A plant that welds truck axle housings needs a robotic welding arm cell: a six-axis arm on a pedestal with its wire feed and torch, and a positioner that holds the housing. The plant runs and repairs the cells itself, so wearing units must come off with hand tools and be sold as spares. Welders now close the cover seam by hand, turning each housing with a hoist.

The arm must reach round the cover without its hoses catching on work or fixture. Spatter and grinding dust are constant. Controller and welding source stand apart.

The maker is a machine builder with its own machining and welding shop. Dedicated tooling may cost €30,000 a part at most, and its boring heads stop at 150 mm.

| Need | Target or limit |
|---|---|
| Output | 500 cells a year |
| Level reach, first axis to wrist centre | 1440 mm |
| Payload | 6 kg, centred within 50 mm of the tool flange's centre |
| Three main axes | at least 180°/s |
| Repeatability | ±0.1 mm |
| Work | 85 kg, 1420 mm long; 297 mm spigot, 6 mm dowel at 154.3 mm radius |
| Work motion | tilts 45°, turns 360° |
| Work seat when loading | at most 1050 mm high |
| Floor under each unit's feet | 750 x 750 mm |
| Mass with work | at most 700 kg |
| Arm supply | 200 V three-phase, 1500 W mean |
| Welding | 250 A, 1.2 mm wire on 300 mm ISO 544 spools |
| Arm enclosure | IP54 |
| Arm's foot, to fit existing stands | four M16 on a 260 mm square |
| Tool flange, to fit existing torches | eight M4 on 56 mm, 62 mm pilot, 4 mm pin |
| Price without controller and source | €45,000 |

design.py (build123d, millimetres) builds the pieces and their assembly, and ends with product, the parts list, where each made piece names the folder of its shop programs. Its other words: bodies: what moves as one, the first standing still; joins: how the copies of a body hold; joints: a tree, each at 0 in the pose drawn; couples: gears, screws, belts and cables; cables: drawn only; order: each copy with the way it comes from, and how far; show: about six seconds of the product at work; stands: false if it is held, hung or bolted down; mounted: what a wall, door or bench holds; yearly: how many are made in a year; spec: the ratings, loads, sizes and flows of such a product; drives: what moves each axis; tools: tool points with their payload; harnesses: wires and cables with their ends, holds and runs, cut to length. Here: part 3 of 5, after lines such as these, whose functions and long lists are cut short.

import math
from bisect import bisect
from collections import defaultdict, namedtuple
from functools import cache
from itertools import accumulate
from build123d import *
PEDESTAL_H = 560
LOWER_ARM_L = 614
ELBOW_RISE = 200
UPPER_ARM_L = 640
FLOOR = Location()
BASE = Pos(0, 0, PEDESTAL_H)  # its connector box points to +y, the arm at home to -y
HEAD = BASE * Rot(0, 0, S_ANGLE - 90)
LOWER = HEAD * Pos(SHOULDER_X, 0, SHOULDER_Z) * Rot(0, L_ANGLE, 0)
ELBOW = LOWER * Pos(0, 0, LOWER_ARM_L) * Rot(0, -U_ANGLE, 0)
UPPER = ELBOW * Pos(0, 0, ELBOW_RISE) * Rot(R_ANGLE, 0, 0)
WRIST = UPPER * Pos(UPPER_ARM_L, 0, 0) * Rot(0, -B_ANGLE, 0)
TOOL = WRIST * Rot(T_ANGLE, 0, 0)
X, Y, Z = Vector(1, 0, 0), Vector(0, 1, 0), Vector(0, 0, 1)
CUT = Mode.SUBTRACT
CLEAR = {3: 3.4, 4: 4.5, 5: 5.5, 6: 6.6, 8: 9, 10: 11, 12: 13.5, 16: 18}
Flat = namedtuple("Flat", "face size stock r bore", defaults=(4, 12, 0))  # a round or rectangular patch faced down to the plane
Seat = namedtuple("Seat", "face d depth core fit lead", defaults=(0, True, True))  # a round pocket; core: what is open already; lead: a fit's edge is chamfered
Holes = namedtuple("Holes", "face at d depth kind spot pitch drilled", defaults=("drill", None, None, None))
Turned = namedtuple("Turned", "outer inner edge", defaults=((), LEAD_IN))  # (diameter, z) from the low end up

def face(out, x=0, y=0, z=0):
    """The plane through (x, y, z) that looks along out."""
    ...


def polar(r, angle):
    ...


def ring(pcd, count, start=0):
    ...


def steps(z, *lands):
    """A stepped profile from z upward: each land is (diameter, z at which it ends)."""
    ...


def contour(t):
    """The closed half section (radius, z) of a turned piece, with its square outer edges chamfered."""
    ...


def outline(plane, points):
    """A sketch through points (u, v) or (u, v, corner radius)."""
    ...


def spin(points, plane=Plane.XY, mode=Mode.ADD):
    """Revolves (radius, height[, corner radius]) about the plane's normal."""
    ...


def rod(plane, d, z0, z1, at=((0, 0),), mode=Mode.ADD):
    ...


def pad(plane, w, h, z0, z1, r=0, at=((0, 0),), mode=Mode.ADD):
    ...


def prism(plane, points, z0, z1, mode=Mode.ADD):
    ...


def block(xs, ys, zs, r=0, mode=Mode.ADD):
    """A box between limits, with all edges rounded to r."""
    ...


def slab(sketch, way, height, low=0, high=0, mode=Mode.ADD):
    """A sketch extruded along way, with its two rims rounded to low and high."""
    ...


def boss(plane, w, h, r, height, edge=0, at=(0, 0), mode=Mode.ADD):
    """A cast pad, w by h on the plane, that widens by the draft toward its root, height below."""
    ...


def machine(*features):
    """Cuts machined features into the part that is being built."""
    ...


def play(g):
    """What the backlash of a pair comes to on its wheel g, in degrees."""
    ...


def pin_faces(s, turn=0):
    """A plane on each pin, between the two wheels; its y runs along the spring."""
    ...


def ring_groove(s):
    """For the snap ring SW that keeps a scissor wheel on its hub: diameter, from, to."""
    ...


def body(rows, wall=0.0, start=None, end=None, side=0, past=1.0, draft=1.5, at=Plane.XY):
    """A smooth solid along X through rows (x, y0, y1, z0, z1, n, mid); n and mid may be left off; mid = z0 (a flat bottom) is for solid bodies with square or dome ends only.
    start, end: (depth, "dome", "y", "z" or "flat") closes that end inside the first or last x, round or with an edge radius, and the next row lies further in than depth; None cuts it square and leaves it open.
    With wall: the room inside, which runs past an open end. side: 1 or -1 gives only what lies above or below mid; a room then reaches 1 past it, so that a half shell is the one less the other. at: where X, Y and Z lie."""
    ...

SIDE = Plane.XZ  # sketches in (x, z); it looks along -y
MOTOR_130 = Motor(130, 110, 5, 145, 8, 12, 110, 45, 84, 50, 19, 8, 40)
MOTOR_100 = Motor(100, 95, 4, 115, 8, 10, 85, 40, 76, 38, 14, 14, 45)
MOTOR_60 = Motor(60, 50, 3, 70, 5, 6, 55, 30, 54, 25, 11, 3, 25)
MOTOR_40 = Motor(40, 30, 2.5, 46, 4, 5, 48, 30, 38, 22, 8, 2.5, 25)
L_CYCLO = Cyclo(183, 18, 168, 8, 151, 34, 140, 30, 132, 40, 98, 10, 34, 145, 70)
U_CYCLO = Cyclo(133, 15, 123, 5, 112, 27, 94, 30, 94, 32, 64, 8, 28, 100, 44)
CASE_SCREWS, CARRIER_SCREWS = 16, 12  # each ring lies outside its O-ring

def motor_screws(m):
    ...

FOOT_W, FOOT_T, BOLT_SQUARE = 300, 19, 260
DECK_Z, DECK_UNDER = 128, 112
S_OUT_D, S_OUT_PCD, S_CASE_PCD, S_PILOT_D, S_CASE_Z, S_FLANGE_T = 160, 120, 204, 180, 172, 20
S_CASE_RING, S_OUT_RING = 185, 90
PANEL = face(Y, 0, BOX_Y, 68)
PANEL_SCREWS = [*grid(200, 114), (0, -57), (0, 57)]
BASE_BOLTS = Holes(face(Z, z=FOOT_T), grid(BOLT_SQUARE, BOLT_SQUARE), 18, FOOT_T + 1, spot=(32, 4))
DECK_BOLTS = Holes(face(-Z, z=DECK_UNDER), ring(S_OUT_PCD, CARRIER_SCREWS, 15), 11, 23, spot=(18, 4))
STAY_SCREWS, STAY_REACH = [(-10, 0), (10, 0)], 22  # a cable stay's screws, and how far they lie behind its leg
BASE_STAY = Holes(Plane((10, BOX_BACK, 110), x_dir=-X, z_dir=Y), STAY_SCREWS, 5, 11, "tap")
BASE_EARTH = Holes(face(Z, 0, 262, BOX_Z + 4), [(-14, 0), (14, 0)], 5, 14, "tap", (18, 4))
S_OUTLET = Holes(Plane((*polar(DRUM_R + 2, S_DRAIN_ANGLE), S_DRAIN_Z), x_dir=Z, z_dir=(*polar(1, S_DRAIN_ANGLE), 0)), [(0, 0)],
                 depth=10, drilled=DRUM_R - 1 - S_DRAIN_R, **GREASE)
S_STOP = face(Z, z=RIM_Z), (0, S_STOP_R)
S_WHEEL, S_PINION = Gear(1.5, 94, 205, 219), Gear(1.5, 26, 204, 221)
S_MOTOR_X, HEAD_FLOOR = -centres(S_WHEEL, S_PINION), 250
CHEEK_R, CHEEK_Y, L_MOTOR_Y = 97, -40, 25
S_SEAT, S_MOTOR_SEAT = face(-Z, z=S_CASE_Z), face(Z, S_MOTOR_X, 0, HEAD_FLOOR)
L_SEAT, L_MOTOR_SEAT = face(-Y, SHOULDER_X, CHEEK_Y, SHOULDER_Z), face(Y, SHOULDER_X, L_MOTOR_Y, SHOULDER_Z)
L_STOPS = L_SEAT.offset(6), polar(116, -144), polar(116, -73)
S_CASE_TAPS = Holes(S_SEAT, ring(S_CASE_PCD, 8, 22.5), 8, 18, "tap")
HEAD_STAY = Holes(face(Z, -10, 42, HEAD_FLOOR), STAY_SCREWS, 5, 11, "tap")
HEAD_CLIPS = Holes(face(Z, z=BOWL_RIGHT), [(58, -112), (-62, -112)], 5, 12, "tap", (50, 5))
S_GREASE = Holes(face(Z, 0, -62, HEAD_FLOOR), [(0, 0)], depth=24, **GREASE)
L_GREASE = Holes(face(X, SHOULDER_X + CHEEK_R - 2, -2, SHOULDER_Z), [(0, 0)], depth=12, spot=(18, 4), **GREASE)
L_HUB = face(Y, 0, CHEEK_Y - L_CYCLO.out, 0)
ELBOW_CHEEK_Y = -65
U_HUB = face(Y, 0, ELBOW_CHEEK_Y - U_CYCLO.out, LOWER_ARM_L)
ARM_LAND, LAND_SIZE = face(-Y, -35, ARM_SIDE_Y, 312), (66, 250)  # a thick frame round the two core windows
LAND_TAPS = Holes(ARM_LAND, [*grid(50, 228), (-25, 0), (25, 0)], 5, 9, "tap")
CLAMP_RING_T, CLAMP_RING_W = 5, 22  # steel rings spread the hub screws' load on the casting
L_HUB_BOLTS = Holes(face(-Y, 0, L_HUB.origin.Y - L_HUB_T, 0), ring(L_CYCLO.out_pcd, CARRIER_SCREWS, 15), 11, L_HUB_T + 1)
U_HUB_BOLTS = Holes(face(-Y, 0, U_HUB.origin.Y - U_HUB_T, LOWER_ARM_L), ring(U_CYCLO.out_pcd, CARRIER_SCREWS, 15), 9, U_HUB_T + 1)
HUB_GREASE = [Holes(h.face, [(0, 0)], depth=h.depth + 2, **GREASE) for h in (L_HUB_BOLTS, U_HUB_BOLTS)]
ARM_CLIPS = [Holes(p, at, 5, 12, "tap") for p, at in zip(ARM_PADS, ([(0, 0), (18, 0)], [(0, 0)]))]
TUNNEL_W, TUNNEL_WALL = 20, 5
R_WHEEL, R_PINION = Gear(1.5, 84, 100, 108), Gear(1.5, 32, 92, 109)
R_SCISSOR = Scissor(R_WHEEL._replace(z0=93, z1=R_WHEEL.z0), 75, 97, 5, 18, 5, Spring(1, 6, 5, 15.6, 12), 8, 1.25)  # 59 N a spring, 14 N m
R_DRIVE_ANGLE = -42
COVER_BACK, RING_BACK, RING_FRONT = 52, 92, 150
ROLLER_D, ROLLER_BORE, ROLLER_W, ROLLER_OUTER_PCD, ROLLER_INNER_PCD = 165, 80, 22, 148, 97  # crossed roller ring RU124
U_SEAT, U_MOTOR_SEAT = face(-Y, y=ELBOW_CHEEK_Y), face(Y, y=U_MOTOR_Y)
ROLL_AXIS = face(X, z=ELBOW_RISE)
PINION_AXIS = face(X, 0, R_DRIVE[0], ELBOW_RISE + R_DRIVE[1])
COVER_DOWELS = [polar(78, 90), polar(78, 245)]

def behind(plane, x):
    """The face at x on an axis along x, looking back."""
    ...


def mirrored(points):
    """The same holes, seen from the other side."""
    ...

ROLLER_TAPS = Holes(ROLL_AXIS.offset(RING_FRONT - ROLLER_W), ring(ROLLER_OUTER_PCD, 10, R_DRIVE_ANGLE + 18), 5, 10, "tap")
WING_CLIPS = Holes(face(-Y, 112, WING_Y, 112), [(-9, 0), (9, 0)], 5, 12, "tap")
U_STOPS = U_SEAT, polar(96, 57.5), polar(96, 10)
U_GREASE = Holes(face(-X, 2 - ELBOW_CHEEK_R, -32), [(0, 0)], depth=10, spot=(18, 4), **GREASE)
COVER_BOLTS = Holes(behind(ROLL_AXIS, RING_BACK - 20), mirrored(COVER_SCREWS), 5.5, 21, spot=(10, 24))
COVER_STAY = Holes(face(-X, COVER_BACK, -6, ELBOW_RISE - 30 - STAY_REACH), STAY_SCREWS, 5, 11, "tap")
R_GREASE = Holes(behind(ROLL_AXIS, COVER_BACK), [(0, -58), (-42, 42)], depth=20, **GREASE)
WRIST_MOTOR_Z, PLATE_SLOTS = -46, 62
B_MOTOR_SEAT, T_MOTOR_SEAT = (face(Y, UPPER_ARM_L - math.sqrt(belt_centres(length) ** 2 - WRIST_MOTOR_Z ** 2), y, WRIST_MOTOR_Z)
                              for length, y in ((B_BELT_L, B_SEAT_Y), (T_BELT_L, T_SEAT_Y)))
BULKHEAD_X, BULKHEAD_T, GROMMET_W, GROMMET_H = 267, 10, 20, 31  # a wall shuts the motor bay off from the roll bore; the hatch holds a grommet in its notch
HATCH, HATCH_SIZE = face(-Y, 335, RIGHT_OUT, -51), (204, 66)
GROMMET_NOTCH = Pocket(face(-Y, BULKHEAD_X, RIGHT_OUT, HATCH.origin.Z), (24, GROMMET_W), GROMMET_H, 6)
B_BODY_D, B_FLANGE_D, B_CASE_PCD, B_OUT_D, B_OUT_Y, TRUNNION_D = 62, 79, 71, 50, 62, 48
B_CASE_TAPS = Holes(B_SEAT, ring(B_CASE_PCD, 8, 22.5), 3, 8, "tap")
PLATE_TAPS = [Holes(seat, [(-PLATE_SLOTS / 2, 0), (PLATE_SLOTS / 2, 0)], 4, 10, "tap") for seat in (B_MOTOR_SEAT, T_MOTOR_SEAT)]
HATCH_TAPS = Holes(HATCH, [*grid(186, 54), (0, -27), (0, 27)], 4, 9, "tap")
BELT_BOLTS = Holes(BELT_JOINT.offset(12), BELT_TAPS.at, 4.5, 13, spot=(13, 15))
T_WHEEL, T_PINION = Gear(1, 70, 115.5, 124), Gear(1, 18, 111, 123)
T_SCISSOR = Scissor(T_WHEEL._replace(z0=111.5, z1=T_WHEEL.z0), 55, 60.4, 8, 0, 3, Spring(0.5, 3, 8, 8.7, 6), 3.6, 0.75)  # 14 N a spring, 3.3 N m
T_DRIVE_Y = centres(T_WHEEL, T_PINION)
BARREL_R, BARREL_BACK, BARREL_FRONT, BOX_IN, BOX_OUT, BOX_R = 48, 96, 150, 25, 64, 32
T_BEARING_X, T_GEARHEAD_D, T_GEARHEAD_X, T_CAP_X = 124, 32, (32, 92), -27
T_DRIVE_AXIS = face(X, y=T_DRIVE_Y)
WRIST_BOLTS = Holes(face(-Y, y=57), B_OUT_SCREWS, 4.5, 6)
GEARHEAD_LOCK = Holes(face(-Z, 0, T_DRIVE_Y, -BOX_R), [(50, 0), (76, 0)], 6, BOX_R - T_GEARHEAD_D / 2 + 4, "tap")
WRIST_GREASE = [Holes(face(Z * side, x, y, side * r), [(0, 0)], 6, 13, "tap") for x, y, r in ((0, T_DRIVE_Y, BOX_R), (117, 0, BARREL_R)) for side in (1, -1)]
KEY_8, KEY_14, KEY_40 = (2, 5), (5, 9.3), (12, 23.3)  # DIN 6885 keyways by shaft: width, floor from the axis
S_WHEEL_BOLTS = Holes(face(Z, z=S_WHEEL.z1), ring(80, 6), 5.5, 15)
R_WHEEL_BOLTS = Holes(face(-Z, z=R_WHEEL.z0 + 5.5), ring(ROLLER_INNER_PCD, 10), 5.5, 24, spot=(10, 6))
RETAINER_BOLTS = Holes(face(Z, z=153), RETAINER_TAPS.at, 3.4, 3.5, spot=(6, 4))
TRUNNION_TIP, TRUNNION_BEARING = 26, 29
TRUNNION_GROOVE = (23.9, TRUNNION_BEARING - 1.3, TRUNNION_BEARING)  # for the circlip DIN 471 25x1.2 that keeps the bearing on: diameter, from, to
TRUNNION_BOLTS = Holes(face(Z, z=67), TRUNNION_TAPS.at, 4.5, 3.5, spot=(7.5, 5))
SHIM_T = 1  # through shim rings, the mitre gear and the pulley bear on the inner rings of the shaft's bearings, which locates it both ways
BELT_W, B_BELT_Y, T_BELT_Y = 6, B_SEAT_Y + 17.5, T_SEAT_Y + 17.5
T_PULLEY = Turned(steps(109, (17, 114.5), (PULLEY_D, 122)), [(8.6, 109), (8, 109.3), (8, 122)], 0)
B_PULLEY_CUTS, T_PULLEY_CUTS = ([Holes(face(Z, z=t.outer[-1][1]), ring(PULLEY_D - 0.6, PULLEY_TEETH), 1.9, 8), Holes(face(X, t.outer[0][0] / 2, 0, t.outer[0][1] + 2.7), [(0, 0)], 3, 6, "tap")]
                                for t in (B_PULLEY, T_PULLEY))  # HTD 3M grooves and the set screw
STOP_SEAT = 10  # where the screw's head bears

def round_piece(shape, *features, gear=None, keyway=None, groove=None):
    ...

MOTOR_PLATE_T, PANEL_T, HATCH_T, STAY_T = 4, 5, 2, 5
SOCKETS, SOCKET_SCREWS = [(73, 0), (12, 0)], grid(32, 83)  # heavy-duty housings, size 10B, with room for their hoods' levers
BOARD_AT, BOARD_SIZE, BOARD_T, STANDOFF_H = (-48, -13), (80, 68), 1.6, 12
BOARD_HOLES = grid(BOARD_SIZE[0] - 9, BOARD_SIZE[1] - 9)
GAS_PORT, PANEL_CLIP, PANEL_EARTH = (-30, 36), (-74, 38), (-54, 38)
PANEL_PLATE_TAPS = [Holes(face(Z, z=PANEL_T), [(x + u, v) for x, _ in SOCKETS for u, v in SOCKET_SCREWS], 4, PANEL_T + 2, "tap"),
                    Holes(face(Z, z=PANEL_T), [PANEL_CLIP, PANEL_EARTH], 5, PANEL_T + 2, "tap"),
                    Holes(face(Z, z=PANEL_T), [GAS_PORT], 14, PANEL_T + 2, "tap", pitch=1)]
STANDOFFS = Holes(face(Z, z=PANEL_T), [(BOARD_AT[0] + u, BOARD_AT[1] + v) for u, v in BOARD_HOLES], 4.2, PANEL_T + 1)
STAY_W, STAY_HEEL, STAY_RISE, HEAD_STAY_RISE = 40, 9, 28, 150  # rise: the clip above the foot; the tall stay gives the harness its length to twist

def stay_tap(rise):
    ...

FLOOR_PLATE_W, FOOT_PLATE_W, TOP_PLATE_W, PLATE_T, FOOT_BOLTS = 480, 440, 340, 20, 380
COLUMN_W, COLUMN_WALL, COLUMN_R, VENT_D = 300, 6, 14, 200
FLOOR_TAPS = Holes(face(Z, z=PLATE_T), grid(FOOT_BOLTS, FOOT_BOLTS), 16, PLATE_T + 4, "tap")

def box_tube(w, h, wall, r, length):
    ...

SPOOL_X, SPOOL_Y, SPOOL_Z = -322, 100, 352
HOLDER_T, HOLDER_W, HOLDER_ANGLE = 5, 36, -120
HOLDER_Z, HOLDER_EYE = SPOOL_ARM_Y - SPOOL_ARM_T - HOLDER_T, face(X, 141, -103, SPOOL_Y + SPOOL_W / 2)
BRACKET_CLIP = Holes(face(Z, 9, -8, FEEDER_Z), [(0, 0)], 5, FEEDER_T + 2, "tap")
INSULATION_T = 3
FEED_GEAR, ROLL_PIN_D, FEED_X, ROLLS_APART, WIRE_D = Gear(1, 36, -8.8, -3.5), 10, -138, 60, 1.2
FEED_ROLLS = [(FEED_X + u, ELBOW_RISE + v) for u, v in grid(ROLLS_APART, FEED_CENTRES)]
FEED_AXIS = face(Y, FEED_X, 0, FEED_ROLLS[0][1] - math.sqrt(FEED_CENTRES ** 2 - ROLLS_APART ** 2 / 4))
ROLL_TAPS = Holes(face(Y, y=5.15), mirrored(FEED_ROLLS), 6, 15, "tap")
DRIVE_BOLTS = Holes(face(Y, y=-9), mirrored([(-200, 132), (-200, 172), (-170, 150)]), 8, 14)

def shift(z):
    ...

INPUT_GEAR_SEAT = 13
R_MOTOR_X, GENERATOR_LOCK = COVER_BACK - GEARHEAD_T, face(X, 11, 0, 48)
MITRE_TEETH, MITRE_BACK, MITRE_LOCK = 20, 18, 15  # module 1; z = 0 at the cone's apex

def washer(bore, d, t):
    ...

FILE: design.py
def make_circlip():
    bore, t = TRUNNION_GROOVE[0], 1.2
    eyes = [polar(bore / 2 + 2, side * 13) for side in (1, -1)]
    with BuildPart() as part:
        rod(Plane.XY, bore + 5, 0, t, [(-0.5, 0)])
        rod(Plane.XY, 3.8, 0, t, eyes)
        rod(Plane.XY, bore, 0, t, mode=CUT)
        rod(Plane.XY, 2, 0, t, eyes, CUT)
        pad(Plane.XY, 10, 3, 0, t, at=[(bore / 2, 0)], mode=CUT)
    return part.part


def make_spring(spring):
    return washer(spring.d - 2 * spring.wire, spring.d, spring.fitted)


def make_o_ring(bore):
    with BuildPart() as part:
        Torus(bore / 2 + 1, 1)
    return part.part


def make_lip_seal(bore, d, w):
    with BuildPart() as part:
        spin([(bore / 2, 0), (d / 2 - 0.5, 0), (d / 2, 0.5), (d / 2, w - 0.5), (d / 2 - 0.5, w), (d / 2 - 1.4, w), (d / 2 - 1.4, 1.6), (bore / 2 + 1.4, 1.6), (bore / 2 + 1.4, w - 1), (bore / 2, w - 1)])
    return part.part


def make_sealing_cap(d, w):
    with BuildPart() as part:
        rod(Plane.XY, d, -w, 0)
        rod(Plane.XY, d - 4, -w, -1.5, mode=CUT)
    return part.part


CLIP_BAND, CLIP_FOOT, CLIP_W = 1.5, 2, 12


def clip_eye(d):
    """The middle of a P-clip's eye, from its screw."""
    return d / 2 + 8, 0, d / 2 + CLIP_BAND + 0.5


def make_p_clip(d):
    x, _, z = clip_eye(d)
    with BuildPart() as part:
        pad(Plane.XY, x + 6, CLIP_W, 0, CLIP_FOOT, 1, [(x / 2 - 3, 0)])
        rod(face(Y, x, 0, z), d + 2 * CLIP_BAND, -CLIP_W / 2, CLIP_W / 2)
        rod(face(Y, x, 0, z), d, -CLIP_W, CLIP_W, mode=CUT)
        rod(Plane.XY, 5.3, 0, CLIP_FOOT, mode=CUT)
    return part.part


def make_socket_housing():
    with BuildPart() as part:
        pad(Plane.XY, 43, 93, 0, 4, 4)
        pad(Plane.XY, 43, 73, 4, 28, 5)
        rod(face(X, z=18), 6, -23, 23, [(-22, 0), (22, 0)])  # latch pins
        pad(Plane.XY, 34, 61, 0, 28, 3, mode=CUT)
        rod(Plane.XY, CLEAR[4], 0, 4, SOCKET_SCREWS, CUT)
    return part.part


INSERT_BACK = 12


def make_socket_insert():
    with BuildPart() as part:
        pad(Plane.XY, 34, 61, -INSERT_BACK, 20, 3)
        with GridLocations(4.6, 7, 6, 7):
            with Locations((0, 0, 16)):
                Cylinder(1.3, 8, mode=CUT)
    return part.part


def make_gas_union():
    return round_piece(Turned(steps(-16, (12, -4), (14, PANEL_T), (19, PANEL_T + 4), (13, 19)), steps(-16, (4, 19))))


# ---------------------------------------------------------------- positioner and the axle housing on it
STAND = Pos(-1195, -540, 0)
TILT_Y, TILT_Z, TILT_ANGLE, TURN_ANGLE = 102, 692, 33, 24
TILT_RANGE = (-5, 50)  # level for loading, 45 for a downhand fillet
TABLE_AHEAD, TABLE_RISE = 65, 88  # from the tilt axis
PIVOT = STAND * Pos(0, TILT_Y, TILT_Z) * Rot(TILT_ANGLE, 0, 0)
CRADLE = PIVOT * Pos(0, -TABLE_AHEAD, TABLE_RISE)
TABLE = CRADLE * Rot(0, 0, TURN_ANGLE)
BED_BEAM, BED_X, BED_FRONT = (200, 300, 6, 14, 640), 222, -380  # width, height, wall, corner, length
BED_DECK, DECK_Y = (656, 400), 45
BED_TOP = BED_BEAM[1] + PLATE_T
DECK_TAP = Holes(shift(PLATE_T), [(70, -182)], 10, PLATE_T + 3, "tap")
UPRIGHT_X, UPRIGHT_Y = 292, (-212, 110)
CROSS_BEAM = (80, 80, 5, 10, 2 * UPRIGHT_X)
CROSS_BEAM_END = face(X, -UPRIGHT_X, -50, BED_TOP + CROSS_BEAM[1] / 2)
BACK_BEAM_END = Plane((UPRIGHT_X, TILT_Y + 58, TILT_Z - 200), x_dir=-Y, z_dir=-X)  # the same beam turned round, for the backward stop; the turn drive swings clear above it
CRADLE_X, CRADLE_Y, CRADLE_TOP, CHEEK_X = 286, (-318, 240), -35, 262
PIVOT_D, PIVOT_BORE, TILT_HUB_D, TILT_HUB_L = 40, 50, 58, 80
# The hubs are faced and bored in line once the cradle is welded.
TILT_HUB = Turned(steps(0, (64, TILT_HUB_L - PLATE_T), (TILT_HUB_D, TILT_HUB_L)), steps(0, (PIVOT_D, TILT_HUB_L)))  # the right one takes the drive's key, the left one the bush
BED_ANCHORS = Holes(face(Y, y=BED_BEAM[1] / 2), [(0, -60), (0, 60 - BED_BEAM[4])], CLEAR[12], BED_BEAM[2] + 1)
DECK_EARTH, CRADLE_EARTH = (Holes(shift(PLATE_T), [p], 5, 12, "tap") for p in ((-150, 175), (-150, 215)))
TABLE_D, TABLE_Z, TURN_PILOT = 500, 10, 150
TURN_TOP = TABLE_Z - CRADLE_TOP - INSULATION_T
DRUM = (320, 15, 125)  # pipe: diameter, wall, height
WORK_Z = TABLE_Z + PLATE_T + DRUM[2]
# The work is centred by its spigot in the drum, and clocked by a dowel.
WORK_SPIGOT = 297
DRUM_SHAPE = Turned(steps(0, (DRUM[0], DRUM[2])), steps(0, (DRUM[0] - 2 * DRUM[1], DRUM[2] - 7), (WORK_SPIGOT + 0.1, DRUM[2])))
DRUM_PIN = Holes(shift(DRUM[2]), [(0, 154.3)], 6, 14, "ream")
# The uprights are faced and bored in line once the bed is welded.
FACED = 1
UPRIGHT_TAPS = Holes(shift(PLATE_T), ring(100, 6), 10, PLATE_T + 3, "tap")
UPRIGHT_HOLES = Holes(shift(PLATE_T), [(-150, -130), (70, -130), (-150, -332)], CLEAR[8], PLATE_T + 1)  # for the welding jig and the mill
UPRIGHT_CUTS = [Seat(shift(PLATE_T - FACED), PIVOT_BORE, PLATE_T - 0.5, 44), *(Flat(p, 142, FACED, bore=40) for p in (shift(PLATE_T - FACED), face(-Z, z=FACED)))]
PIVOT_FLANGE_T, TILT_END_PLAY = 1.8, 0.5  # the bush's flange, and the room between it and the pin's shoulder
PIVOT_PIN = Turned(steps(FACED - 50, (31.95, FACED - 30 + PIVOT_FLANGE_T + TILT_END_PLAY), (PIVOT_BORE - 0.03, 0), (125, 12)))
PIVOT_BOLTS = Holes(shift(12), UPRIGHT_TAPS.at, 11, 13)
BRUSH_AT, SENSOR_AT, SENSOR_SCREWS = [polar(290, -120), polar(290, -56)], (0, -286), [(4, -10), (4, 10)]
CRADLE_TAPS = [*(Holes(shift(PLATE_T), at, 10, PLATE_T + 3, "tap") for at in (ring(270, 6), BRUSH_AT)),
               Holes(shift(PLATE_T), [(v, SENSOR_AT[1] - u) for u, v in SENSOR_SCREWS], 5, 14, "tap")]
# Face plate, brushes and terminal are insulated from the positioner, so that the welding current passes neither its bearings nor its earth wire.
BUSH_D, TABLE_SPIGOT, TABLE_BORE, PAD_SIZE = 14, 80, 90, (62, 48)
CENTRING_RING = Turned(steps(0, (TABLE_BORE + 0.06, 8)), steps(0, (TABLE_SPIGOT, 8)))
TABLE_BOLTS = Holes(shift(PLATE_T), ring(140, 6), BUSH_D, PLATE_T + 1)
CLAMP_R, CLAMP_ANGLES = 226, (-82, 98)
ARM_REST_Y, REST_SCREWS, SPARE_TAP = -88, [(-205, 0), (-170, 0)], polar(236, -134)
TABLE_TAPS = [Holes(shift(PLATE_T), [*(polar(CLAMP_R, a) for a in CLAMP_ANGLES), SPARE_TAP, *((x, ARM_REST_Y) for x, _ in REST_SCREWS)], 10, PLATE_T + 3, "tap")]
ARM_REST = (-154, -404, 40, 10, 124.5)  # from x, to x, width, thickness, height
TILT_BUFFER_TAPS = Holes(face(Y, -16, CROSS_BEAM[1] / 2, UPRIGHT_X - 112), [(0, -45), (0, 45)], 10, CROSS_BEAM[2] + 3, "tap")
TILT_BUFFER_FOOT, TILT_BUFFER_H = 16, 28  # it catches the cradle if that overruns its range
# Two dogs of flat bar under the cradle land square on the buffers, the forward one before the arm rest can reach an upright.
DOG_W, DOG_T = 60, 25
TILT_STOPS = [(angle, beam_end.from_local_coords(TILT_BUFFER_TAPS.face.offset(TILT_BUFFER_H).origin) - Vector(0, TILT_Y, TILT_Z))
              for angle, beam_end in ((TILT_RANGE[1] + 1, CROSS_BEAM_END), (TILT_RANGE[0] - 1, BACK_BEAM_END))]  # the angle, and the buffer's top from the tilt axis
AXLE = [(-710, -64, 64, 18, 146, 2), (-590, -64, 64, 18, 146, 2), (-530, -68, 68, 14, 150, 3.5), (-400, -72, 72, 20, 150, 5), (-310, -104, 104, 16, 150, 5), (-230, -178, 178, 14, 150, 5)]


def make_bed_beam():
    with BuildPart() as part:
        add(box_tube(*BED_BEAM))
        machine(BED_ANCHORS)
    return part.part


def make_cross_beam():
    with BuildPart() as part:
        add(box_tube(*CROSS_BEAM))
        machine(TILT_BUFFER_TAPS)
    return part.part


def make_tilt_buffer():
    with BuildPart() as part:
        pad(Plane.XY, 34, 120, 0, TILT_BUFFER_FOOT, 6)
        boss(Plane.XY.offset(TILT_BUFFER_H), 32, 62, 8, TILT_BUFFER_H - TILT_BUFFER_FOOT, 4)
        rod(Plane.XY, CLEAR[10], 0, TILT_BUFFER_FOOT, TILT_BUFFER_TAPS.at, CUT)
    return part.part


def make_bed_deck():
    with BuildPart() as part:
        pad(Plane.XY, *BED_DECK, 0, PLATE_T, 6)
        machine(DECK_TAP, DECK_EARTH)
    return part.part


def make_upright():
    """The tilt axis at the origin."""
    (front, back), foot = UPRIGHT_Y, BED_TOP - TILT_Z
    with BuildPart() as part:
        prism(Plane.XY, [(front, foot), (back, foot), (back, -120), (74, 76, 60), (-60, 76, 60), (front, -90)], 0, PLATE_T)
        machine(UPRIGHT_TAPS, UPRIGHT_HOLES, *UPRIGHT_CUTS)
    return part.part


def make_cradle_plate():
    x, (y0, y1) = CRADLE_X, CRADLE_Y
    with BuildPart() as part:
        prism(Plane.XY, [(-195, y0), (235, y0), (250, -150), (x, -100), (x, 150), (200, y1), (-200, y1), (-x, 150), (-x, -100), (-250, -150), (-250, y0 + 58)], 0, PLATE_T)
        rod(Plane.XY, TURN_PILOT + 2, 0, PLATE_T, mode=CUT)
        machine(*CRADLE_TAPS, CRADLE_EARTH)
    return part.part


def make_cradle_cheek():
    top = TABLE_RISE + CRADLE_TOP - PLATE_T
    with BuildPart() as part:
        prism(Plane.XY, [(-80, top), (80, top), (44, -54, 30), (-44, -54, 30)], 0, PLATE_T)
        rod(Plane.XY, TILT_HUB_D + 0.6, 0, PLATE_T, mode=CUT)
        pad(Plane.XY, 40, top, 0, PLATE_T, at=[(0, top / 2)], mode=CUT)
    return part.part


def make_stop_dog(angle, buffer_top):
    """z = 0 on the end that meets the buffer."""
    half, slope = DOG_T / 2, math.tan(math.radians(angle))
    length = (TABLE_RISE + CRADLE_TOP - PLATE_T) / math.cos(math.radians(angle)) + buffer_top.Y * slope - buffer_top.Z
    with BuildPart() as part:
        prism(Plane.YZ, [(-half, 0), (half, 0), (half, length + half * slope), (-half, length - half * slope)], -DOG_W / 2, DOG_W / 2)
    return part.part


def make_tilt_hub():
    return round_piece(TILT_HUB, keyway=KEY_40)


def make_pivot_pin():
    return round_piece(PIVOT_PIN, PIVOT_BOLTS)


def make_pivot_bush():
    return round_piece(Turned(steps(0, (PIVOT_D + 0.03, PLATE_T), (52, PLATE_T + PIVOT_FLANGE_T)), steps(0, (32, PLATE_T + PIVOT_FLANGE_T))))


def make_face_plate():
    with BuildPart() as part:
        rod(Plane.XY, TABLE_D, 0, PLATE_T)
        rod(Plane.XY, TABLE_BORE, 0, PLATE_T, mode=CUT)
        machine(TABLE_BOLTS, *TABLE_TAPS)
    return part.part


def make_insulating_disc():
    with BuildPart() as part:
        add(washer(TABLE_SPIGOT + 0.5, 200, INSULATION_T))
        rod(Plane.XY, CLEAR[10], 0, INSULATION_T, TABLE_BOLTS.at, CUT)
    return part.part


def make_centring_ring():
    return round_piece(CENTRING_RING)

def make_insulating_pad():
    with BuildPart() as part:
        pad(Plane.XY, *PAD_SIZE, 0, INSULATION_T, 4)
        rod(Plane.XY, CLEAR[10], 0, INSULATION_T, mode=CUT)
    return part.part


def make_fixture_drum():
    return round_piece(DRUM_SHAPE, DRUM_PIN)


def make_rest_block():
    with BuildPart() as part:
        pad(Plane.XY, 30, 100, 0, PLATE_T, 4)
    return part.part


def make_arm_rest():
    x0, x1, w, t, h = ARM_REST
    with BuildPart() as part:
        prism(SIDE, [(x0, 0), (x1, 0, 2.5 * t), (x1, h), (x1 + t, h), (x1 + t, t, 1.5 * t), (x0, t)], -w / 2, w / 2)
        rod(Plane.XY, CLEAR[10], 0, t, REST_SCREWS, CUT)
    return part.part


def make_tilt_gearbox():
    """z = 0 on the upright's outer face; y is up."""
    with BuildPart() as part:
        spin([(0, -8), (24.98, -8), (24.98, 0), (70, 0), (70, 12), (38, 12), (38, 30), (70, 30, 4), (70, 58, 4), (62, 58), (62, 90, 8), (0, 90)])
        block((-40, 40), (-84, -40), (32, 88), 6)
        spin([(0, -9), (20.03, -9), (20.03, 40), (34, 40), (34, 64), (0, 64)], mode=CUT)
        machine(Holes(shift(12), UPRIGHT_TAPS.at, 11, 13, spot=(18, 80)))
    return part.part


def make_tilt_motor():
    with BuildPart() as part:
        block((-60, 60), (-240, -84), (34, 154), 18)
        block((-50, 50), (-130, -54), (92, 150), 26)
        for y in range(-196, -100, 18):
            pad(face(Y, 0, y, 94), 128, 128, 0, 6, 20)  # fins
    return part.part


def make_tilt_shaft():
    with BuildPart() as part:
        spin(contour(Turned(steps(FACED - 30 - TILT_HUB_L, (PIVOT_D - 0.02, FACED - 30), (44, -10), (PIVOT_D, 40.05), (67, 63.95)))))
        pad(Plane.XY, 6, KEY_40[0] - 0.03, -27 - TILT_HUB_L, -31, at=[(PIVOT_D / 2, 0)])
    return part.part


def make_turn_drive():
    """z = 0 on the cradle."""
    with BuildPart() as part:
        spin([(0, -150), (50, -150, 8), (50, -50), (TURN_PILOT / 2, -50), (TURN_PILOT / 2, 0), (148, 0), (148, 14), (120, 14), (120, 36), (90.03, 36), (90.03, 28), (100, 28), (100, 10), (0, 10)])
        rod(Plane.XY, CLEAR[10], 0, 14, CRADLE_TAPS[0].at, CUT)
    return part.part


def make_turn_output():
    with BuildPart() as part:
        spin(contour(Turned(steps(10.03, (199.9, 27.97), (180, TURN_TOP), (TABLE_SPIGOT - 0.04, TURN_TOP + INSULATION_T + 8)))))
        rod(Plane.XY, 10, TURN_TOP - 18, TURN_TOP, TABLE_BOLTS.at, CUT)
    return part.part


def make_work_clamp():
    """A swing clamp, its nose to -x. It stands on its heel only, so that the screw draws the nose down on the work.
    Slackened by half a turn of an open spanner, it swings a quarter turn about the screw and frees the work."""
    top = DRUM[2] + 8
    with BuildPart() as part:
        prism(SIDE, [(-25, 2), (14, 2), (14, 0), (25, 0), (25, 14), (-12, 14), (-12, 62), (25, 86), (25, top + 6), (-25, top + 6)], -25, 25)
        rod(Plane.XY, 48, 0, top + 6, mode=Mode.INTERSECT)
        pad(Plane.XY, 30, 32, top, top + 6, 5, [(-21, 0)])
        rod(Plane.XY, CLEAR[10], 0, 14, mode=CUT)
    return part.part


def make_earth_brush():
    """Its carbon points to -x."""
    with BuildPart() as part:
        block((-30, 18), (-22, 22), (0, 12), 2)
        block((-36, -16), (-18, 18), (8, 60), 3)
        block((-40, -34), (-10, 10), (44, 57))
        rod(face(Y, -20, 0, 37), 14, -28, 28)
        rod(Plane.XY, BUSH_D, 0, 12, mode=CUT)
    return part.part


def make_earth_terminal():
    """It hangs over the deck's front edge."""
    with BuildPart() as part:
        block((-28, 28), (-40, 14), (0, 12), 2)
        block((-40, 36), (-54, -25), (-72, 8), 4)
        rod(face(X, 0, -39, -30), 22, -62, -40)  # socket for the welding source's cable
        rod(Plane.XY, BUSH_D, 0, 12, mode=CUT)
    return part.part


def make_table_sensor():
    with BuildPart() as part:
        pad(Plane.XY, 38, 40, 0, 12, 12, [(-4, 0)])
        slab(outline(Plane.YZ.offset(-30), [(-18, 6), (18, 6), (18, 62, 16), (-18, 62, 16)]), X, 21, 3, 3)
        rod(Plane.XY, CLEAR[5], 0, 12, SENSOR_SCREWS, CUT)
    return part.part


def make_axle_housing():
    """z = 0 under its carrier flange."""
    with BuildPart() as part:
        spin([(142, -5), (WORK_SPIGOT / 2 - 1.5, -5), (WORK_SPIGOT / 2, -3.5), (WORK_SPIGOT / 2, 0), (200, 0), (200, 8), (184, 8), (184, 15),
              (266, 15, 24), (266, 149, 24), (240, 152), (236, 160), (226, 162), (196, 250, 110), (70, 292, 150), (0, 292),
              (0, 284), (70, 282, 140), (188, 243, 100), (216, 156), (216, 140), (254, 140), (254, 26), (142, 26)])
        arm = body([*AXLE, (-170, -200, 200, 18, 146, 5)], draft=0)
        add([arm, arm.rotate(Axis.Z, 180)])
        slab(outline(face(X, -6), [(-214, 130, 30), (-168, 268, 90), (0, 318, 260), (168, 268, 90), (214, 130, 30)]), X, 112, 28, 28)  # the crown wheel's bulge
        rod(Plane.XY, 106, 200, 312, [(-56, 126)])  # filler neck
        rod(Plane.XY, 36, 290, 316, [(56, 0)])
        rod(face(-Y, 20, 0, 84), 30, 256, 276)
        rod(Plane.XY, 84, 190, 320, [(-56, 126)], CUT)
        rod(Plane.XY, 16, 280, 320, [(56, 0)], CUT)
        rod(face(-Y, 20, 0, 84), 16, 250, 276, mode=CUT)
        rod(Plane.XY, 6.1, 0, 10, DRUM_PIN.at, CUT)
        rod(face(X, z=82), 104, -720, 720, mode=CUT)
    return part.part


# ---------------------------------------------------------------- where each copy goes, in the order of assembly
# Cap screws are grade 12.9. In the arm, they and the set screws go in with thread locker; motor flanges, covers, retainer and connector plate are bedded in liquid gasket.
PLACES, BODIES, JOINS, SCREWS = defaultdict(list), defaultdict(list, ground=[]), [], {}
ALONG_X, ALONG_Y, FLIP = face(X).location, face(Y).location, Rot(180, 0, 0)
TRUNK_D, ARM_BUNDLE_D, ELBOW_BUNDLE_D, WRIST_BUNDLE_D, LEAD_D = 18, 16, 13, 9, 13
CLIP_SIZES = sorted({TRUNK_D, ARM_BUNDLE_D, ELBOW_BUNDLE_D, WRIST_BUNDLE_D, LEAD_D})
HOLDS, EARTHS, WASHER_T, LOCK_WASHER_T, LUG_T = {}, {}, 3, 0.6, 1


def point(frame, *p):
    return [round(v, 3) for v in (frame * Pos(*p)).position]


def way(frame, v=Z):
    return [round(c, 6) for c in (frame * Pos(Vector(v).normalized())).position - frame.position]


def fit(piece, body_name, *places):
    """Places copies of a piece on a body, and gives their names."""
    names = [f"{piece}-{len(PLACES[piece]) + k + 1}" for k in range(len(places))]
    PLACES[piece] += places
    BODIES[body_name] += names
    return names


def put(copies, frame, v=Z, travel=60):
    return {"put": copies, "from": way(frame, v), "travel": travel}


def first(copies):
    return {"put": copies}


def group(name, group_steps, frame, v=Z, travel=100):
    return [{"group": name, "steps": group_steps}, put(["@" + name], frame, v, travel)]


def join(a, b, how):
    JOINS.extend([p, q, how] for p in a for q in b)
    return a


def screws(d, length, body_name, seat, at=((0, 0),), lift=0, travel=None):
    """A step that drives cap screws into a seat; their heads bear at lift above it."""
    SCREWS[name := f"Screw M{d}x{length}"] = d, length
    return put(fit(name, body_name, *(seat * Pos(*p, lift) for p in at)), seat, Z, travel or length + 15)


def under_overhang(step, sideways):
    """The same screws, brought in from the side and tightened with a spanner or a cranked key."""
    return [{"put": [copy], "path": [[c * step["travel"] for c in step["from"]], [c * 200 for c in side]]} for copy, side in zip(step["put"], sideways)]


def set_screw(size, body_name, *seats, travel=12):
    return put(fit(f"Set screw {size}", body_name, *seats), seats[0], Z, travel)


def plug(body_name, frame, holes):
    seat = frame * holes.face.location
    return put(fit("Grease plug", body_name, *(seat * Pos(*p) for p in holes.at)), seat, Z, 20)


def stops(body_name, frame, plane, *points):
    seat = frame * plane.location
    places = [seat * Pos(*p) for p in points]
    return [put(fit("Stop buffer", body_name, *places), seat), put(fit("Stop pin", body_name, *places), seat), screws(10, 40, body_name, seat, points, STOP_SEAT, 70)]


def clip(hold, d, body_name, seat, turn=0, length=12, travel=0):
    """Steps that fit a P-clip and its screw; the harness knows it as hold."""
    place = seat * Rot(0, 0, turn)
    name = fit(f"P-clip {d}", body_name, place)
    HOLDS[hold] = {"by": name[0], "at": point(place, *clip_eye(d)), "along": way(place, Y)}
    return [put(name, seat, Z, travel or 15), screws(5, length, body_name, seat, lift=CLIP_FOOT, travel=travel or length + 2)]


def stay_steps(hold, d, body_name, seat, piece="Cable stay", rise=STAY_RISE, travel=30):
    """Steps that clip the harness to a stay on the bench, and screw the stay down."""
    unit = [first(fit(piece, body_name, seat)), *clip(hold, d, body_name, seat * stay_tap(rise).face.location, length=8)]
    return [*group(f"{hold} stay", unit, seat, (0, -0.05, 1), travel), screws(5, 14, body_name, seat, STAY_SCREWS, STAY_T)]


def earth_screw(name, length, body_name, seat):
    """Steps that screw an earth lug down on a serrated washer, which bites through the paint."""
    lock, screw = put(fit("Lock washer", body_name, seat), seat, Z, 20), screws(5, length, body_name, seat, lift=LOCK_WASHER_T + LUG_T)
    EARTHS[name] = screw["put"][0], "ring M5", seat * Pos(0, 0, LOCK_WASHER_T)
    return [lock, screw]


def motor(m, body_name, rotor_body, place):
    return [*(fit(f"Motor {m.square} {part}", body_name, place)[0] for part in ("stator", "brake", "encoder")), *fit(f"Motor {m.square} rotor", rotor_body, place)]


def bearing(size, place, shaft, shaft_body, housing, housing_body):
    return [*join(fit(f"Bearing {size} inner", shaft_body, place), shaft, "press"), *join(fit(f"Bearing {size} outer", housing_body, place), housing, "press")]


def meshed(pinion, wheel, angle):
    """The turn that sets a pinion, standing at angle from its wheel's axis, into the wheel's teeth."""
    return Rot(0, 0, (angle + 180 + 180 / pinion.teeth + angle * wheel.teeth / pinion.teeth) % (360 / pinion.teeth))


def scissor_steps(axis, s, wheel, body_name, frame, dowel_l):
    """Steps that fit a scissor wheel with its pins, springs and snap ring to the wheel."""
    pins = [frame * p.location for p in pin_faces(s)]
    loaded = [first(fit(f"{axis} scissor wheel", body_name, frame * Rot(0, 0, play(s.gear)))),
              put(fit(f"{axis} scissor spring", body_name, *(p * face(Y, 0, s.pin / 2, -s.spring.d / 2).location for p in pins)), frame, Z, 15)]
    return [put(join(fit(f"Dowel {s.pin}x{dowel_l}", body_name, *(p * Pos(0, 0, -s.spring.d) for p in pins)), wheel, "press"), frame, -Z, 20),
            *group(f"{axis} scissor", loaded, frame, -Z, 70), put(join(fit(f"Snap ring {s.hub}", body_name, frame * Pos(0, 0, ring_groove(s)[1])), wheel, "snap"), frame, -Z)]


def cycloidal_drive(axis, c, m, body_name, carrier_body, seat, motor_place, start):
    """Steps that bolt a reducer to one side of a cheek and its motor, with the input gear, to the other."""
    rotor = f"{axis} rotor"
    return [
        put(fit(f"O-ring {c.case_ring}", body_name, seat * Pos(0, 0, 0.8)), seat),
        put(fit(f"{axis} reducer case", body_name, seat * Rot(0, 0, start)) + fit(f"{axis} reducer carrier", carrier_body, CARRIER_SEATS[axis]), seat),
        screws(c.screw, 35 if c.screw == 8 else 25, body_name, seat, ring(c.pcd, CASE_SCREWS, start), c.flange),
        *group(f"{axis} motor", [first(motor(m, body_name, rotor, motor_place)), put(fit(f"{axis} input gear", rotor, motor_place), motor_place),
                                 screws(6, 25, rotor, motor_place, lift=m.reach + INPUT_GEAR_SEAT, travel=60)], motor_place, -Z, 120),
        screws(m.screw, 25 if m is MOTOR_130 else 22, body_name, motor_place * FLIP, motor_screws(m), m.flange)]


CARRIER_SEATS = {"L": LOWER * face(-Y, y=CHEEK_Y).location, "U": LOWER * face(-Y, 0, ELBOW_CHEEK_Y, LOWER_ARM_L).location}
MOTORS = {
    "S": (MOTOR_100, HEAD * Plane(S_MOTOR_SEAT.origin, x_dir=Y, z_dir=-Z).location),
    "L": (MOTOR_130, HEAD * Plane(L_MOTOR_SEAT.origin, x_dir=-Z, z_dir=-Y).location),
    "U": (MOTOR_100, ELBOW * Plane(U_MOTOR_SEAT.origin, x_dir=-X, z_dir=-Y).location),
    "R": (MOTOR_60, ELBOW * PINION_AXIS.offset(R_MOTOR_X).location),
    "B": (MOTOR_40, UPPER * B_MOTOR_SEAT.location),
    "T": (MOTOR_40, UPPER * T_MOTOR_SEAT.location)}


def pedestal_steps():
    floor_plate, foot = fit("Floor plate", "ground", FLOOR), fit("Foot plate", "ground", Pos(0, 0, PLATE_T))
    column = join(fit("Column", "ground", Pos(0, 0, 2 * PLATE_T)), foot, "weld")  # MAG fillet welds
    top = join(fit("Top plate", "ground", Pos(0, 0, PEDESTAL_H - PLATE_T)), column, "weld")
    return [first(floor_plate), *group("pedestal", [first(foot), put(column, FLOOR), put(top, FLOOR)], FLOOR),
            put(fit("Washer M16", "ground", *(Pos(*p, 2 * PLATE_T) for p in FLOOR_TAPS.at)), FLOOR), screws(16, 40, "ground", FLOOR, FLOOR_TAPS.at, 2 * PLATE_T + WASHER_T),
            put(join(fit("Name plate", "ground", face(-Y, 0, -COLUMN_W / 2, 412).location), column, "glue"), FLOOR, -Y)]


def turning_axis_steps():
    head, place = fit("Turning head", "head", HEAD), MOTORS["S"][1]
    pinion = HEAD * Pos(S_MOTOR_X, 0, 0) * Rot(0, 0, 90)
    reducer = [first(fit("S reducer case", "head", HEAD) + fit("S reducer carrier", "ground", BASE) + fit("S reducer input", "S wheel", HEAD)),
               put(fit("S wheel", "S wheel", HEAD), HEAD), screws(5, 22, "S wheel", HEAD, S_WHEEL_BOLTS.at, S_WHEEL.z1)]
    turntable = [first(head), put(join(fit("Lip seal 48", "head", HEAD * Pos(0, 0, 237) * FLIP), head, "press"), HEAD, -Z, 90),
                 put(fit(f"O-ring {S_CASE_RING}", "head", HEAD * Pos(0, 0, S_CASE_Z - 0.8)), HEAD, -Z), *group("S reducer", reducer, HEAD, -Z),
                 screws(8, 35, "head", HEAD * S_SEAT.location, S_CASE_TAPS.at, S_FLANGE_T)]
    base = fit("Base", "ground", BASE)
    unit = [first(base), put(join(fit("Guide tube", "ground", BASE), base, "glue"), BASE, Z, 80),  # bedded in sealant, under the reducer's carrier
            put(fit(f"O-ring {S_OUT_RING}", "ground", BASE * Pos(0, 0, DECK_Z + 0.8)), BASE, Z, 140), *group("turntable", turntable, BASE, Z, 150),
            screws(10, 30, "ground", BASE * DECK_BOLTS.face.location, DECK_BOLTS.at), plug("ground", BASE, S_OUTLET)]
    drive = [first(motor(MOTOR_100, "head", "S rotor", place)), put(fit("S pinion", "S rotor", pinion), place),
             put(fit("Shaft washer", "S rotor", pinion * Pos(0, 0, S_PINION.z0) * FLIP), place), screws(6, 16, "S rotor", pinion * Pos(0, 0, S_PINION.z0) * FLIP, lift=WASHER_T)]
    return [*group("base", unit, BASE), *under_overhang(screws(16, 35, "ground", BASE, BASE_BOLTS.at, FOOT_T), [way(BASE, (x, 0, 0)) for x, _ in BASE_BOLTS.at]),
            *stops("ground", BASE, *S_STOP), *stops("head", HEAD, *L_STOPS),
            plug("head", HEAD, S_GREASE), plug("head", HEAD, L_GREASE),
            *group("S motor", drive, HEAD, Z, 160), screws(8, 22, "head", place * FLIP, motor_screws(MOTOR_100), MOTOR_100.flange)]


def shoulder_steps():
    hub = LOWER * L_HUB_BOLTS.face.location
    return [*cycloidal_drive("L", L_CYCLO, MOTOR_130, "head", "lower arm", HEAD * L_SEAT.location, MOTORS["L"][1], 15),
            put(fit(f"O-ring {L_CYCLO.out_ring}", "lower arm", LOWER * L_HUB.offset(0.8).location), hub), put(fit("Lower arm", "lower arm", LOWER), hub),
            put(fit("L clamp ring", "lower arm", hub), hub, Z, 80), screws(10, 45, "lower arm", hub, L_HUB_BOLTS.at, CLAMP_RING_T), plug("lower arm", LOWER, HUB_GREASE[0])]


def elbow_steps():
    housing, roller = fit("Elbow housing", "elbow", ELBOW), ELBOW * ROLLER_TAPS.face.location
    hub, joint = LOWER * U_HUB_BOLTS.face.location, ELBOW * ROLL_AXIS.offset(RING_BACK).location
    unit = [first(housing), put(join(fit("Dowel 5x12", "elbow", *(joint * Pos(*p, -6) for p in COVER_DOWELS)), housing, "press"), ELBOW, -X, 20),
            put(fit("R wheel", "upper arm", UPPER * ALONG_X), ELBOW, X, 120),
            put(fit("Roller ring outer", "elbow", roller) + fit("Roller ring inner", "upper arm", UPPER * face(X, RING_FRONT - ROLLER_W).location), roller),
            screws(5, 25, "elbow", roller, ROLLER_TAPS.at, ROLLER_W - 5.4),
            *cycloidal_drive("U", U_CYCLO, MOTOR_100, "elbow", "lower arm", ELBOW * U_SEAT.location, MOTORS["U"][1], 0), *stops("elbow", ELBOW, *U_STOPS), plug("elbow", ELBOW, U_GREASE)]
    return [put(fit(f"O-ring {U_CYCLO.out_ring}", "lower arm", LOWER * U_HUB.offset(0.8).location), LOWER, Y), *group("elbow", unit, LOWER, Y),
            put(fit("U clamp ring", "lower arm", hub), hub), screws(8, 40, "lower arm", hub, U_HUB_BOLTS.at, CLAMP_RING_T), plug("lower arm", LOWER, HUB_GREASE[1])]


def wrist_steps():
    """The wrist, built on the bench."""
    housing, axis, drive = fit("Wrist housing", "wrist", WRIST), WRIST * ALONG_X, WRIST * T_DRIVE_AXIS.location
    pinion, mitre, spindle = drive * meshed(T_PINION, T_WHEEL, 0) * Rot(0, 0, -play(T_PINION) / 2), drive * Rot(0, 0, 180 / MITRE_TEETH), TOOL * ALONG_X
    output = fit("T reducer output", "T pinion", pinion)
    gearhead = [first(fit("T reducer case", "wrist", drive) + fit("T reducer input", "T mitre", mitre) + output),
                put(fit("Mitre gear", "T mitre", mitre), drive, -Z), set_screw("M3x4", "T mitre", mitre * face(X, 6.5, 0, MITRE_LOCK).location),
                put(fit("Needle bearing", "wrist", drive * Pos(0, 0, T_GEARHEAD_X[1])), drive), put(join(fit("T pinion", "T pinion", pinion), output, "press"), drive)]
    flange = fit("Tool flange", "tool", spindle)
    shaft = [first(flange), *(put(bearing("71813", axis * Pos(0, 0, T_BEARING_X + z), flange, "tool", [], "wrist"), axis) for z in (0, 10)),
             put(fit("Lock nut", "tool", spindle), axis), *scissor_steps("T", T_SCISSOR, flange, "tool", spindle, 8)]
    retainer, flat = fit("Retainer", "wrist", axis), WRIST * GEARHEAD_LOCK.face.offset(T_GEARHEAD_D / 2 - 1 - BOX_R).location
    return [first(housing), *group("T gearhead", gearhead, drive, -Z, 170), set_screw("M6x6", "wrist", *(flat * Pos(*p, 6) for p in GEARHEAD_LOCK.at), travel=20),
            put(join(fit("Sealing cap 32", "wrist", WRIST * behind(T_DRIVE_AXIS, T_CAP_X).location), housing, "press"), drive, -Z),
            put(join(fit("Lip seal 55", "wrist", axis * Pos(0, 0, 104)), housing, "press"), axis), *group("flange", shaft, axis),
            *group("retainer", [first(retainer), put(join(fit("Lip seal 62", "wrist", axis * Pos(0, 0, 155.5) * FLIP), retainer, "press"), axis, -Z)], axis),
            screws(3, 8, "wrist", axis * RETAINER_BOLTS.face.location, RETAINER_BOLTS.at), *(set_screw("M6x6", "wrist", WRIST * h.face.offset(-1).location) for h in WRIST_GREASE)]


def belt_drive(axis, belt_y):
    """Steps for a wrist motor on its plate, and the step for its belt."""
    place, rotor = MOTORS[axis][1], f"{axis} rotor"
    unit = [first(fit("Motor plate", "upper arm", place)), put(motor(MOTOR_40, "upper arm", rotor, place), place, -Z),
            screws(4, 10, "upper arm", place * FLIP, mirrored(motor_screws(MOTOR_40)), MOTOR_40.flange),
            put(fit("Motor pulley", rotor, place), place), set_screw("M3x4", rotor, place * face(X, 7.5, 0, 12).location)]
    seat = B_MOTOR_SEAT if axis == "B" else T_MOTOR_SEAT
    toward = Vector(seat.origin.X - UPPER_ARM_L, 0, WRIST_MOTOR_Z)
    belt = fit(f"{axis} belt", "upper arm", UPPER * Plane((UPPER_ARM_L, belt_y, 0), x_dir=toward, z_dir=Y).location)
    # The endless belt is slipped over the pulleys while the plate is still loose in its slots
    return [*group(f"{axis} motor", unit, place, Z, 140), screws(4, 12, "upper arm", place, PLATE_TAPS[0].at, MOTOR_PLATE_T), {"put": belt, "in_place": "wound"}]


def upper_arm_steps():
    """The upper arm with the wrist and both its drives, built on the bench."""
    arm, pivot, axis = fit("Upper arm", "upper arm", UPPER), UPPER * face(Y, UPPER_ARM_L).location, WRIST * ALONG_Y
    wrist = group("wrist", wrist_steps(), WRIST, X, 120)
    output, generator, shaft = fit("B reducer output", "wrist", axis), fit("B wave generator", "B input", pivot), fit("T shaft", "T shaft", axis)
    mitre = WRIST * face(Y, y=T_DRIVE_Y).location
    spindle = [first(shaft), put(bearing("688", axis * Pos(0, 0, 64), shaft, "T shaft", [], "wrist"), axis, -Z)]
    # The wave generator stands on a pin anvil while its bearing is pressed in; a sleeve backs that bearing's inner ring as the shaft goes in
    unit = [first(fit("B reducer case", "upper arm", pivot) + output + generator),
            put(bearing("688", axis * Pos(0, 0, 103), shaft, "T shaft", generator, "B input"), axis), *group("T shaft", spindle, axis, -Z, 80),
            *(put(fit("Shim ring", "T shaft", axis * Pos(0, 0, B_OUT_Y + k * SHIM_T)), axis, -Z) for k in (1, 0)),
            put(fit("Shim ring", "T shaft", axis * Pos(0, 0, T_PULLEY.outer[0][1] - SHIM_T)), axis),
            put(fit("Mitre gear", "T shaft", mitre), axis, -Z), set_screw("M3x4", "T shaft", mitre * face(X, 6.5, 0, MITRE_LOCK).location),
            put(fit("B pulley", "B input", pivot), axis), set_screw("M3x4", "B input", pivot * B_PULLEY_CUTS[1].face.location),
            put(fit("T pulley", "T shaft", axis), axis), set_screw("M3x4", "T shaft", axis * T_PULLEY_CUTS[1].face.offset(-1).location)]
    right = UPPER * face(-Y, UPPER_ARM_L).location
    trunnion = fit("Trunnion", "upper arm", right)
    return [first(arm), *wrist, *group("B reducer", unit, axis), screws(3, 14, "upper arm", pivot, B_CASE_TAPS.at, 92),
            screws(4, 12, "wrist", WRIST * WRIST_BOLTS.face.location, WRIST_BOLTS.at, travel=150),
            put(join(fit("Sealing cap 45", "wrist", WRIST * face(-Y, y=BOX_IN).location), ["Wrist housing-1"], "press"), right, Z, 110),
            put(bearing("6005", right * Pos(0, 0, TRUNNION_BEARING), trunnion, "upper arm", ["Wrist housing-1"], "wrist"), right), put(trunnion, right),
            put(join(fit("Circlip 25", "upper arm", right * Pos(0, 0, TRUNNION_GROOVE[1])), trunnion, "snap"), right, -Z, 15),
            screws(4, 10, "upper arm", right * TRUNNION_BOLTS.face.location, TRUNNION_BOLTS.at), *belt_drive("B", B_BELT_Y), *belt_drive("T", T_BELT_Y)]


def roll_axis_steps():
    arm = group("upper arm", upper_arm_steps(), UPPER, X)
    cover, axis, place = fit("Gear cover", "elbow", ELBOW), ELBOW * PINION_AXIS.location, MOTORS["R"][1]
    pinion = axis * meshed(R_PINION, R_WHEEL, R_DRIVE_ANGLE) * Rot(0, 0, -play(R_PINION) / 2)
    gearhead = [first(fit("R reducer case", "elbow", axis) + fit("R reducer output", "R pinion", pinion)), put(fit("R pinion", "R pinion", pinion), axis),
                put(fit("Shaft washer", "R pinion", axis * Pos(0, 0, R_PINION.z1)), axis), screws(6, 16, "R pinion", axis, lift=R_PINION.z1 + WASHER_T)]
    drive = [first(motor(MOTOR_60, "elbow", "R rotor", place)), put(fit("R wave generator", "R rotor", axis), axis), set_screw("M4x6", "R rotor", axis * GENERATOR_LOCK.location)]
    return [*arm, screws(5, 55, "upper arm", UPPER * ALONG_X * R_WHEEL_BOLTS.face.location, R_WHEEL_BOLTS.at),
            *scissor_steps("R", R_SCISSOR, ["R wheel-1"], "upper arm", UPPER * ALONG_X, 12),
            put(cover, ELBOW, -X), screws(5, 30, "elbow", ELBOW * COVER_BOLTS.face.location, COVER_BOLTS.at),
            put(join(fit("Lip seal 75", "elbow", ELBOW * ROLL_AXIS.offset(COVER_BACK + 2).location), cover, "press"), ELBOW, -X), plug("elbow", ELBOW, R_GREASE),
            *group("R gearhead", gearhead, axis, -Z), *group("R motor", drive, axis, -Z, 60),
            screws(5, 30, "elbow", place * FLIP, motor_screws(MOTOR_60), MOTOR_60.flange)]


def harness_steps():
    """The harness is drawn up through the S axis, small plugs first. Its clips go on after it, each from outside or through the connector box's window."""
    deck = [HEAD * HEAD_CLIPS.face.location * Pos(*p) for p in HEAD_CLIPS.at]
    low, high = ([LOWER * h.face.location * Pos(*p) for p in h.at] for h in ARM_CLIPS)
    wing, land = [ELBOW * WING_CLIPS.face.location * Pos(*p) for p in WING_CLIPS.at], LOWER * ARM_LAND.location
    return [*stay_steps("base", TRUNK_D, "ground", BASE * BASE_STAY.face.location, travel=150),
            *stay_steps("head", TRUNK_D, "head", HEAD * HEAD_STAY.face.location, "Head stay", HEAD_STAY_RISE),
            *clip("shelf", ELBOW_BUNDLE_D, "elbow", ELBOW * BRACKET_CLIP.face.location, 180, 8, 40), *stay_steps("roll", WRIST_BUNDLE_D, "elbow", ELBOW * COVER_STAY.face.location),
            *clip("deck", ARM_BUNDLE_D, "head", deck[0], 205), *clip("lead deck", LEAD_D, "head", deck[1], -100),
            *clip("arm low", ARM_BUNDLE_D, "lower arm", low[0], 180), *clip("lead low", LEAD_D, "lower arm", low[1]),
            *clip("arm high", ARM_BUNDLE_D, "lower arm", high[0], 180),
            put(fit("Harness cover", "lower arm", land), land), screws(5, 12, "lower arm", land, LAND_TAPS.at[:-1], TUNNEL_WALL),
            *clip("lead high", LEAD_D, "lower arm", land * Pos(*LAND_TAPS.at[-1], TUNNEL_WALL), length=14),
            *clip("wing", ARM_BUNDLE_D, "elbow", wing[0], 145), *clip("lead wing", LEAD_D, "elbow", wing[1], 18)]


PANEL_OUT = BASE * PANEL.offset(PANEL_T).location

def cover_steps():
    """What closes the arm once its harness is in."""
    panel, hatch, notch = BASE * PANEL.location, UPPER * HATCH.location, UPPER * GROMMET_NOTCH.face.location
    grommet = fit("Bay grommet", "upper arm", notch)
    HOLDS["bay"] = {"by": grommet[0], "at": point(notch, 0, 0, GROMMET_W / 2 - GROMMET_H), "along": way(notch, X)}
    plate, board = fit("Connector plate", "ground", panel), PANEL_OUT * Pos(*BOARD_AT, -STANDOFF_H) * FLIP
    unit = [first(plate), put(join(fit("Standoff", "ground", *(PANEL_OUT * Pos(*p) * FLIP for p in STANDOFFS.at)), plate, "press"), panel),  # self-clinching
            *(put(fit("Socket housing", "ground", PANEL_OUT * Pos(*p)) + fit("Socket insert", "ground", PANEL_OUT * Pos(*p)), panel) for p in SOCKETS),
            screws(4, 8, "ground", PANEL_OUT, PANEL_PLATE_TAPS[0].at, 4), put(fit("Gas union", "ground", panel * Pos(*GAS_PORT)), panel),
            put(fit("Battery board", "ground", board), board), screws(3, 8, "ground", board, BOARD_HOLES, BOARD_T)]
    return [*group("panel", unit, panel), screws(5, 14, "ground", PANEL_OUT, PANEL_SCREWS), *earth_screw("plate", 8, "ground", PANEL_OUT * Pos(*PANEL_EARTH)),
            *(step for name, p in zip(("strap", "base"), BASE_EARTH.at) for step in earth_screw(name, 12, "ground", BASE * BASE_EARTH.face.location * Pos(*p))),
            *clip("lead base", LEAD_D, "ground", PANEL_OUT * Pos(*PANEL_CLIP), 180, 8),
            put(grommet, notch), put(fit("Motor hatch", "upper arm", hatch), hatch), screws(4, 8, "upper arm", hatch, HATCH_TAPS.at, HATCH_T),
            put(fit("Belt cover", "upper arm", UPPER), UPPER, Y), screws(4, 20, "upper arm", UPPER * BELT_BOLTS.face.location, BELT_BOLTS.at)]


SPOOL_AXIS = HEAD * face(Y, SPOOL_X, 0, SPOOL_Z).location
HOLDER = SPOOL_AXIS * Rot(0, 0, HOLDER_ANGLE)
COUPLING = HOLDER * HOLDER_EYE.location


def feed_drive_steps():
    """The motor and the live roll plate lie on the two sides of the frame's plastic wall; bushes and a plastic gear keep them apart."""
    axis, bolts, pins, rolls = ELBOW * FEED_AXIS.location, ELBOW * DRIVE_BOLTS.face.location, ELBOW * ROLL_TAPS.face.location, []
    for k, (x, z) in enumerate(FEED_ROLLS, 1):
        turn = meshed(FEED_GEAR, FEED_GEAR, math.degrees(math.atan2(FEED_AXIS.origin.Z - FEED_ROLLS[0][1], x - FEED_X)))
        rolls += fit("Feed roll", f"roll {k}", ELBOW * face(Y, x, 0, z).location * (turn if z < ELBOW_RISE else meshed(FEED_GEAR, FEED_GEAR, -90) * turn.inverse()))
    return [put(fit("Feeder motor", "elbow", ELBOW) + fit("Feed shaft", "feed", axis), ELBOW, -Y, 90),
            put(fit("Feeder drive", "elbow", ELBOW) + fit("Socket shroud", "elbow", ELBOW), ELBOW, Y, 90),
            put(fit("Insulating bush M6", "elbow", *(bolts * Pos(*p) for p in DRIVE_BOLTS.at)), bolts), screws(6, 25, "elbow", bolts, DRIVE_BOLTS.at, INSULATION_T),
            put(fit("Feed gear", "feed", axis), axis),
            *(step for k in (1, 2) for step in group(f"roll pair {k}", [first([rolls[k - 1]]), put([rolls[-k]], ELBOW)], pins)),
            put(fit("Shaft washer", "elbow", *(pins * Pos(*p) for p in ROLL_TAPS.at)), pins), screws(6, 16, "elbow", pins, ROLL_TAPS.at, WASHER_T),
            put(fit("Shaft washer", "feed", axis * Pos(0, 0, 5)), axis), screws(6, 16, "feed", axis, lift=5 + WASHER_T)]
